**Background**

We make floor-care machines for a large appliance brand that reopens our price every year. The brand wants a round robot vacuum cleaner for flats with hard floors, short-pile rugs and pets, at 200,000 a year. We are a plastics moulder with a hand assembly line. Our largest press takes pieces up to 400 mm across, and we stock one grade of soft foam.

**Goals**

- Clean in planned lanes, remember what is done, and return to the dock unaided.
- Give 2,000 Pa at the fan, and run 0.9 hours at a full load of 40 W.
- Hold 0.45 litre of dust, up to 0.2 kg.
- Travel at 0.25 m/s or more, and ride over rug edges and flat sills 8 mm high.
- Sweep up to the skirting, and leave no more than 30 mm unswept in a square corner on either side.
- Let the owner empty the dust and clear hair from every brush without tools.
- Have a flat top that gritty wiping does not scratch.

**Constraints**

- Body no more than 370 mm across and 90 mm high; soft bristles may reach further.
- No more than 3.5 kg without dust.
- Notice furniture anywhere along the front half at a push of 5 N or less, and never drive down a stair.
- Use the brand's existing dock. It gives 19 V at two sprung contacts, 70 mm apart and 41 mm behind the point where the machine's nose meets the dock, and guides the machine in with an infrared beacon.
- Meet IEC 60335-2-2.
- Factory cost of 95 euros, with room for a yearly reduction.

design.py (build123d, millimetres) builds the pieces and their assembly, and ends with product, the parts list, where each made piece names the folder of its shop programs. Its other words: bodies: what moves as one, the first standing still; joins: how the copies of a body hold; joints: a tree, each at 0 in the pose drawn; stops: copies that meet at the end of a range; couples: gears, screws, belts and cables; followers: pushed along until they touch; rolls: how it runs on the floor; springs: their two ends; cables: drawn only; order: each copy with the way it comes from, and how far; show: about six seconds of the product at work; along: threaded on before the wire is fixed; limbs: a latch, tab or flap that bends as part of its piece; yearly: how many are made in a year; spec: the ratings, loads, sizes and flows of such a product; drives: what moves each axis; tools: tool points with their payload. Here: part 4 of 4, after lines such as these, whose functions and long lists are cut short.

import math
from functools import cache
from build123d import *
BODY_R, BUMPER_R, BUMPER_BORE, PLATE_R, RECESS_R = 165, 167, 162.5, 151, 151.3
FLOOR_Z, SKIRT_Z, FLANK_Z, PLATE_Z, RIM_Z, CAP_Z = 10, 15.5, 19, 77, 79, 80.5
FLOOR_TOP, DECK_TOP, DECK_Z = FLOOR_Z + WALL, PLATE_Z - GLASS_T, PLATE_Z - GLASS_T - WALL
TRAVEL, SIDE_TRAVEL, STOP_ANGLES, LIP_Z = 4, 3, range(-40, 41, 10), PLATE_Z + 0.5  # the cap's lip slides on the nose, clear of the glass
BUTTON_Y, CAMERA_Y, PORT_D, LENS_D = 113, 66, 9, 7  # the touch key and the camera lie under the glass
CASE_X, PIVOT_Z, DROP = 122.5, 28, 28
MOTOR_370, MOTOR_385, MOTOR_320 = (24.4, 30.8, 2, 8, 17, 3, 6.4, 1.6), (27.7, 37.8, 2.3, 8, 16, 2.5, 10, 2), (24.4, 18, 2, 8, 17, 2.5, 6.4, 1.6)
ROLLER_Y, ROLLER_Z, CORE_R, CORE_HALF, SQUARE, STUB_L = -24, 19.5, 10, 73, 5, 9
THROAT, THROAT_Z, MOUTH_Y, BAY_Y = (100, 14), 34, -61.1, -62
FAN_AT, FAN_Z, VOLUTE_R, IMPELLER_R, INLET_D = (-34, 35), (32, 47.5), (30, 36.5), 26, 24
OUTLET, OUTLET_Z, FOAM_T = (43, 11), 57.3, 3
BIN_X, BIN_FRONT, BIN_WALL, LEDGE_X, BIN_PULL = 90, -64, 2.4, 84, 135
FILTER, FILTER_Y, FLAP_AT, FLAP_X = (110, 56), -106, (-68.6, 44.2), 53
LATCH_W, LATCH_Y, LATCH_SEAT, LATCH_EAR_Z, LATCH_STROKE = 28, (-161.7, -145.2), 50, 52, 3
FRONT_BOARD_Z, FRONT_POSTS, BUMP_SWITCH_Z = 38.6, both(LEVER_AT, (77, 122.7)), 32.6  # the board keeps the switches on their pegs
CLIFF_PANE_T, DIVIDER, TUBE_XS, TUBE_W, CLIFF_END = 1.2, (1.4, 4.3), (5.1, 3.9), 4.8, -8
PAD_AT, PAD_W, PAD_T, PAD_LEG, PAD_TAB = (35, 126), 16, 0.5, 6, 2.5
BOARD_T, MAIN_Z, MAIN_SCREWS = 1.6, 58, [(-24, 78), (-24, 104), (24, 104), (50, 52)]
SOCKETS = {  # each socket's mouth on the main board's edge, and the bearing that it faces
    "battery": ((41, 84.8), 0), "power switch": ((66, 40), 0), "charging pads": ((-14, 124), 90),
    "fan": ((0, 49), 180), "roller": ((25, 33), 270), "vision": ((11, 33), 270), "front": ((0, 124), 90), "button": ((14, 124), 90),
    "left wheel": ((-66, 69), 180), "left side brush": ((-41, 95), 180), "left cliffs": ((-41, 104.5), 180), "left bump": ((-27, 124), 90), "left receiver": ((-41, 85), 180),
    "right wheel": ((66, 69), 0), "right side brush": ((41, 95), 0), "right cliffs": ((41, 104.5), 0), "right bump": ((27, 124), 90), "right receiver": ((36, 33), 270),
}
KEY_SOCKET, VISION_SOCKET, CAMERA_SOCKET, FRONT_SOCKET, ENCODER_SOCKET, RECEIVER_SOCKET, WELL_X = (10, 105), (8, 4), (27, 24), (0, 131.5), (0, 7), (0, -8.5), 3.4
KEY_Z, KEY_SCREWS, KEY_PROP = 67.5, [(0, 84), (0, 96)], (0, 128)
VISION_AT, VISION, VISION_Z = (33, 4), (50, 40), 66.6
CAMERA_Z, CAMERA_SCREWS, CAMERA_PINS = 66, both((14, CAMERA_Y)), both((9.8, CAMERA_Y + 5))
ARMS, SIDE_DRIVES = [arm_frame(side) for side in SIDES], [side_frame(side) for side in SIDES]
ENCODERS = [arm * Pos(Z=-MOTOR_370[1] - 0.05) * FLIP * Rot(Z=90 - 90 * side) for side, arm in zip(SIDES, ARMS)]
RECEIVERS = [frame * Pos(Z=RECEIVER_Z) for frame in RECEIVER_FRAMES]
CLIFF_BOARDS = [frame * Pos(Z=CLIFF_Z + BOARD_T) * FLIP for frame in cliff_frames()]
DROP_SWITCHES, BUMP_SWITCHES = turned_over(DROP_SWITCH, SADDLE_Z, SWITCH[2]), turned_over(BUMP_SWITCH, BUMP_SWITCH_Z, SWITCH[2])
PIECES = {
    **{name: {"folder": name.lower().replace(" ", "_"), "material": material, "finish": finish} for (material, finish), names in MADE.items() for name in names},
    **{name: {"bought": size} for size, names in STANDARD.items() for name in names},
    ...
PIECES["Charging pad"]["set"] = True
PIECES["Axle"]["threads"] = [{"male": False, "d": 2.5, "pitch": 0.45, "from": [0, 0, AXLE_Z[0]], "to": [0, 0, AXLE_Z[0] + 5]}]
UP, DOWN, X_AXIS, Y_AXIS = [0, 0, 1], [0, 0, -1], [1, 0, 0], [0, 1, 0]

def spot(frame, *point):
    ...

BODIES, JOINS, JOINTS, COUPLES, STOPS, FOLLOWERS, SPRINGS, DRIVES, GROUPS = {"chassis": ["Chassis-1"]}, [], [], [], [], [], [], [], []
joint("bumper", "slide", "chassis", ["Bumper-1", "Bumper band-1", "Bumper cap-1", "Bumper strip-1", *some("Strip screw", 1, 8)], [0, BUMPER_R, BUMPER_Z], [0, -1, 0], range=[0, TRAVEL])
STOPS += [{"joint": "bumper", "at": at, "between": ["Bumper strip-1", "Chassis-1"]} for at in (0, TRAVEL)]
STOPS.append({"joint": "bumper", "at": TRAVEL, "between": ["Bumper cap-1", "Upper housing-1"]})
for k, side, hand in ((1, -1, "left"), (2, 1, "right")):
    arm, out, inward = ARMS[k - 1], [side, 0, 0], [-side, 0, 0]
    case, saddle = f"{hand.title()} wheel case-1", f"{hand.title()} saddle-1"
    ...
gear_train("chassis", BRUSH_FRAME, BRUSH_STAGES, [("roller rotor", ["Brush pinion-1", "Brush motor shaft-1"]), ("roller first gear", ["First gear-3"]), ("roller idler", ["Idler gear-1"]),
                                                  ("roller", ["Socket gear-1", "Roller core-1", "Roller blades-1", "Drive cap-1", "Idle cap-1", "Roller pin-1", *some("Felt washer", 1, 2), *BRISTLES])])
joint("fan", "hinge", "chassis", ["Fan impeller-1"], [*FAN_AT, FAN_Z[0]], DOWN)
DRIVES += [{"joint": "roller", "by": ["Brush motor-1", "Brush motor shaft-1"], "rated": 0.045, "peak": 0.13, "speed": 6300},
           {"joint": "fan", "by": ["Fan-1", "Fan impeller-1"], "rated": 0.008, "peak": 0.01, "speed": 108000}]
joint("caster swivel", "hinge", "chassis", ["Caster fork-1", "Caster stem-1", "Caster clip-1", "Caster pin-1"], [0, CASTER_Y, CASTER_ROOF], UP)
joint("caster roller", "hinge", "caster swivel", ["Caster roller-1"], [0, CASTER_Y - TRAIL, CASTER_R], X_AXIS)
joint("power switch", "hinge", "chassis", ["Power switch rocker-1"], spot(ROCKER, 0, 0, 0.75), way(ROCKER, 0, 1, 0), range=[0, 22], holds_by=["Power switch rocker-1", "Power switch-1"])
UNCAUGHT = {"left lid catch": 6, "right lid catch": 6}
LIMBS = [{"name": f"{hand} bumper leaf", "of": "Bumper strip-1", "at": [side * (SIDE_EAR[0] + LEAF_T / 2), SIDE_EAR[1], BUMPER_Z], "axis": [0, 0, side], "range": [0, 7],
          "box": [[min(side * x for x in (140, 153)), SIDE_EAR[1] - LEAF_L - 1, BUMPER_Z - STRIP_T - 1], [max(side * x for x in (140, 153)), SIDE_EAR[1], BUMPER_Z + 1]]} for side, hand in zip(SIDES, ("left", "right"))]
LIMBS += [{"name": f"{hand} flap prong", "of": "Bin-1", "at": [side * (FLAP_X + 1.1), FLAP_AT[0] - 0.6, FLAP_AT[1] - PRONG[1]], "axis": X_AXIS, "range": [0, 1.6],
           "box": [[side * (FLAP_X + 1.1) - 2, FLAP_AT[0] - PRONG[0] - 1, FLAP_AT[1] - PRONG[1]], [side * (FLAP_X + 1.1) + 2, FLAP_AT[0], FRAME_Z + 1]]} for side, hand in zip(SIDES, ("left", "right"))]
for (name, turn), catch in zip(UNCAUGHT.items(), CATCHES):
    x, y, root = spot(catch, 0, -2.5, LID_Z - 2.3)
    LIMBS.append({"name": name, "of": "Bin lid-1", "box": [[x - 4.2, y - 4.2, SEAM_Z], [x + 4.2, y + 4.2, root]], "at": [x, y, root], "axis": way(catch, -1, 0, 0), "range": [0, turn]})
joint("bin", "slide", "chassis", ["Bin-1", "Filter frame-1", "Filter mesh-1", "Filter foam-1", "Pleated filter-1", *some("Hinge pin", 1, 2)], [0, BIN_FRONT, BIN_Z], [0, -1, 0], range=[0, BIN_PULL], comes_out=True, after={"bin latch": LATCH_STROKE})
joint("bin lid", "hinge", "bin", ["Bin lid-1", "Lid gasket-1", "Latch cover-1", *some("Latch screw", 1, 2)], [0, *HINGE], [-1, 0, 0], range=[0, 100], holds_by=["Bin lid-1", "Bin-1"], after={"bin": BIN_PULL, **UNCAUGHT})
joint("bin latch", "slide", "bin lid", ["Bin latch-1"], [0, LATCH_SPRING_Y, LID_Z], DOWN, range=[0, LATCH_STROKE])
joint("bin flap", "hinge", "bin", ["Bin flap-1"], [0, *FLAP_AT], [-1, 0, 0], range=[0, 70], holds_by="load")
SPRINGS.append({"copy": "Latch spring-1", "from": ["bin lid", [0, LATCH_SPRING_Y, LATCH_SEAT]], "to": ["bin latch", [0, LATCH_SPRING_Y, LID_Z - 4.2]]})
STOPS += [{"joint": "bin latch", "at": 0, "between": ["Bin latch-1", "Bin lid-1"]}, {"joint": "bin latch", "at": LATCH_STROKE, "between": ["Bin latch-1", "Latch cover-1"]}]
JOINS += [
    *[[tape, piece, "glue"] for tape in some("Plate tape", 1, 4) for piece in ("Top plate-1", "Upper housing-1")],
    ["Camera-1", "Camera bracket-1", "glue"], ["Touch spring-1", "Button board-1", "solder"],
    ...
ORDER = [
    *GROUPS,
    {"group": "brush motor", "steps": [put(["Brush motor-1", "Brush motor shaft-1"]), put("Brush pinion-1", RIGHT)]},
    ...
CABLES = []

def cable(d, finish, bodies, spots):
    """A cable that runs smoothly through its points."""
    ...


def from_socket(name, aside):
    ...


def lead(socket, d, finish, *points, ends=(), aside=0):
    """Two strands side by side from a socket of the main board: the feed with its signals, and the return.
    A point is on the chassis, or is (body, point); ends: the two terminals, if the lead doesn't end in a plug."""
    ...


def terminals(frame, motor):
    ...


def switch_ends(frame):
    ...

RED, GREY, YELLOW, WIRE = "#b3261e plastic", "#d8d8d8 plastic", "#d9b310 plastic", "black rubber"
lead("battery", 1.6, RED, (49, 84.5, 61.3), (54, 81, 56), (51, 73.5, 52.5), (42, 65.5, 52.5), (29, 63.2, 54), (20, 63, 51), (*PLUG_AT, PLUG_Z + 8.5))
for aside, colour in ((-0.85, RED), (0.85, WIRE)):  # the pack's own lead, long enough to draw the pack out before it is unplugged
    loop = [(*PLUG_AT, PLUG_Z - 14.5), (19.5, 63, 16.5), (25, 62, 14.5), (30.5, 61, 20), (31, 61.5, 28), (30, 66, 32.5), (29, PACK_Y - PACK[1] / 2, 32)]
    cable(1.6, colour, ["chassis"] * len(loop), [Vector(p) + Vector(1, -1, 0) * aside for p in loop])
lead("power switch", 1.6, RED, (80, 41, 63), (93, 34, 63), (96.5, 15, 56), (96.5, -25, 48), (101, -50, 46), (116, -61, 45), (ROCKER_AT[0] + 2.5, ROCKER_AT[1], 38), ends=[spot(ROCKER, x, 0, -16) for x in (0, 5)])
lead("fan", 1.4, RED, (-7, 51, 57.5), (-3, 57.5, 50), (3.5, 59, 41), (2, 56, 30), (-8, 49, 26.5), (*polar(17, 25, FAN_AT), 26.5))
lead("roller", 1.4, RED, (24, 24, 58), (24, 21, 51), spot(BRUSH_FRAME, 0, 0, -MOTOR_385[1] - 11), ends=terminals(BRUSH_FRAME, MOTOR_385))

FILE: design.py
# the two leads to the lid lie in loops, so that it can be stood on edge to plug them
lead("vision", 1.2, GREY, (7, 24, 62), (-2, 19, 66), (-20, 15, 68.2), (-62, 12, 68.2), (-76, -3, 68.2), (-62, -18, 68.2), (-22, -14, 68.2), (-4, 2, 68.2), (4.5, VISION_SOCKET[1], VISION_Z + 1.5), (VISION_SOCKET[0] + 0.8, VISION_SOCKET[1], VISION_Z + 1.5))
lead("button", 1.2, GREY, (17, 134, 64), (28, 138, 67), (60, 126, 68.5), (84, 104, 68.5), (76, 90, 68.5), (50, 96, 68.8), (26, 104, 69), (14, KEY_SOCKET[1], KEY_Z + 1.5), (KEY_SOCKET[0] - 0.8, KEY_SOCKET[1], KEY_Z + 1.5))
lead("front", 1.6, GREY, (0, 133, 58), (0, 133, 51), (*FRONT_SOCKET, FRONT_BOARD_Z + BOARD_T + 2.5))
for x in (-1.5, 1.5):
    flat = [(0, CAMERA_Y - 4.25, CAMERA_Z + 0.8), (0, 56, CAMERA_Z + 0.8), (12, 44, 69.5), (CAMERA_SOCKET[0], 32, VISION_Z + 1.5), (CAMERA_SOCKET[0], CAMERA_SOCKET[1] - 0.8, VISION_Z + 1)]
    cable(0.3, "#c8871e plastic", ["chassis"] * len(flat), [Vector(p) + (x, 0, 0) for p in flat])
for k, side, hand in ((0, -1, "left"), (1, 1, "right")):
    on = lambda *points: [(side * x, y, z) for x, y, z in points]
    plug = [(f"{hand} arm", spot(ENCODERS[k], *ENCODER_SOCKET, z)) for z in (7, BOARD_T + 2)]
    lead(f"{hand} wheel", 1.6, YELLOW, *on((75, 67, 58), (77, 65, 49), (77.5, 60, 40)), *plug, aside=-1.5 * side)
    lead(f"{hand} wheel", 1, GREY, *on((78, 71, 62), (90, 58, 58), (93, 42, 54), (97, 35, 50.5), (102, 34.6, 49.2)), ends=switch_ends(DROP_SWITCHES[k]), aside=2.5 * side)
    lead(f"{hand} side brush", 1, RED, *on((50, 94, 61), (56, 89, 59)), ends=terminals(SIDE_DRIVES[k], MOTOR_320))
    inner, outer = CLIFF_BOARDS[2 * k + 1], CLIFF_BOARDS[2 * k]
    lead(f"{hand} cliffs", 1.2, GREY, *on((60, 107, 57), (74, 104, 45), (84, 104, 36.5), (89.5, 114, 35), (88, 120.5, 28.5), (78, 127.5, 25), (60, 134, 25)), spot(inner, CLIFF_END - 4, 0, -1.5), spot(inner, CLIFF_END + 0.8, 0, -1.5), aside=1.4 * side)
    lead(f"{hand} cliffs", 1.2, GREY, *on((62, 101, 60), (84, 93, 50), (98, 85, 38), (112, 82, 34.5)), spot(outer, CLIFF_END - 3, 0, -9), spot(outer, CLIFF_END - 3.5, 0, -2.5), spot(outer, CLIFF_END + 0.8, 0, -1.5), aside=-1.4 * side)
    link = [spot(RECEIVERS[k], side * u, 4, BOARD_T + z) for u, z in ((6.2, 2.2), (9.5, 2.2), (12.5, -5.6))]
    link += [spot(CLIFF_BOARDS[4 + k], CLIFF_END + u, 0, z) for u, z in ((-3, -9), (-3.5, -2.5), (0.8, -1.5))]
    for aside, colour in ((-0.95, GREY), (0.95, WIRE)):  # from the receiver's board down to the rear cliff sensor
        cable(1.2, colour, ["chassis"] * len(link), [Vector(p) + (aside, 0, 0) for p in link])
    lead(f"{hand} bump", 1, GREY, *on((33, 132, 60), (45, 130, 55), (54, 118, 48), (56, 115, 40), (55, 118, 35.5)), ends=switch_ends(BUMP_SWITCHES[k]))
    start = on((55, 85, 64), (76, 76, 66), (91, 40, 66)) if side < 0 else [(40, 26.5, 63), (48, 27, 64.5), (62, 28, 65.5), (85, 18, 66)]
    lead(f"{hand} receiver", 1.2, GREY, *start, *on((94, 0, 65), (96, -45, 64), (111, -64, 64)), spot(RECEIVERS[k], *RECEIVER_SOCKET, 10), spot(RECEIVERS[k], *RECEIVER_SOCKET, BOARD_T + 2.5))
    to_pad = [*from_socket("charging pads", -side), (SOCKETS["charging pads"][0][0] + 3 * side, 131, 57.5), *on((12 if side > 0 else 26, 126, 50), (36, 118, 44), (38.5, 116, 33), (35, 119, 20), (PAD_AT[0] - PAD_W / 2 - 1, PAD_AT[1], FLOOR_TOP + 1.2))]
    cable(1.4, RED if side > 0 else WIRE, ["chassis"] * len(to_pad), [Vector(p) for p in to_pad])

SWEEPING = {"left side brush": -720, "right side brush": 720, "roller": -1440, "fan": 3600}
product = {
    "name": "Round robot vacuum cleaner with an upward camera",
    "yearly": 200000,
    "pieces": PIECES,
    "bodies": BODIES,
    "joins": JOINS,
    "joints": JOINTS,
    "stops": STOPS,
    "couples": COUPLES,
    "followers": FOLLOWERS,
    "limbs": LIMBS,
    "springs": SPRINGS,
    "drives": DRIVES,
    "tools": [{"on": "Bin-1", "at": [0, FILTER_Y, 30], "payload_kg": 0.2}],  # a full bin of dust
    "rolls": {"along": Y_AXIS, "wheels": [["left wheel", "Tyre-1"], ["right wheel", "Tyre-2"], ["caster roller", "Caster roller-1"]]},
    "cables": CABLES,
    "order": ORDER,
    "show": [{"move": {"roll": 300, **SWEEPING}, "seconds": 2.6, "steady": True}, {"move": {"bumper": TRAVEL}, "seconds": 0.3},
             {"move": {"bumper": 0, "roll": 150, "caster swivel": 180}, "seconds": 1},
             {"move": {"left arm": DROP, "right arm": DROP}, "seconds": 0.5}, {"move": {"left arm": 0, "right arm": 0}, "seconds": 0.5},
             {"move": {"bin latch": LATCH_STROKE}, "seconds": 0.3}, {"move": {"bin": BIN_PULL}, "seconds": 0.9},
             {"move": UNCAUGHT, "seconds": 0.1}, {"move": {"bin lid": 80}, "seconds": 0.7}],
    "spec": {"size": [2 * BUMPER_R, BUMPER_R + BODY_R, CAP_Z], "grams": 3000, "volts": 14.4, "watts": 40, "run_hours": 0.9,
             "flows": [{"of": "air", "bar": 0.02, "in": [0, ROLLER_Y - 30, THROAT_Z], "out": [FAN_AT[0], FAN_AT[1] - 10, OUTLET_Z], "open": {"bin flap": 70}, "bore": 10}]},
}
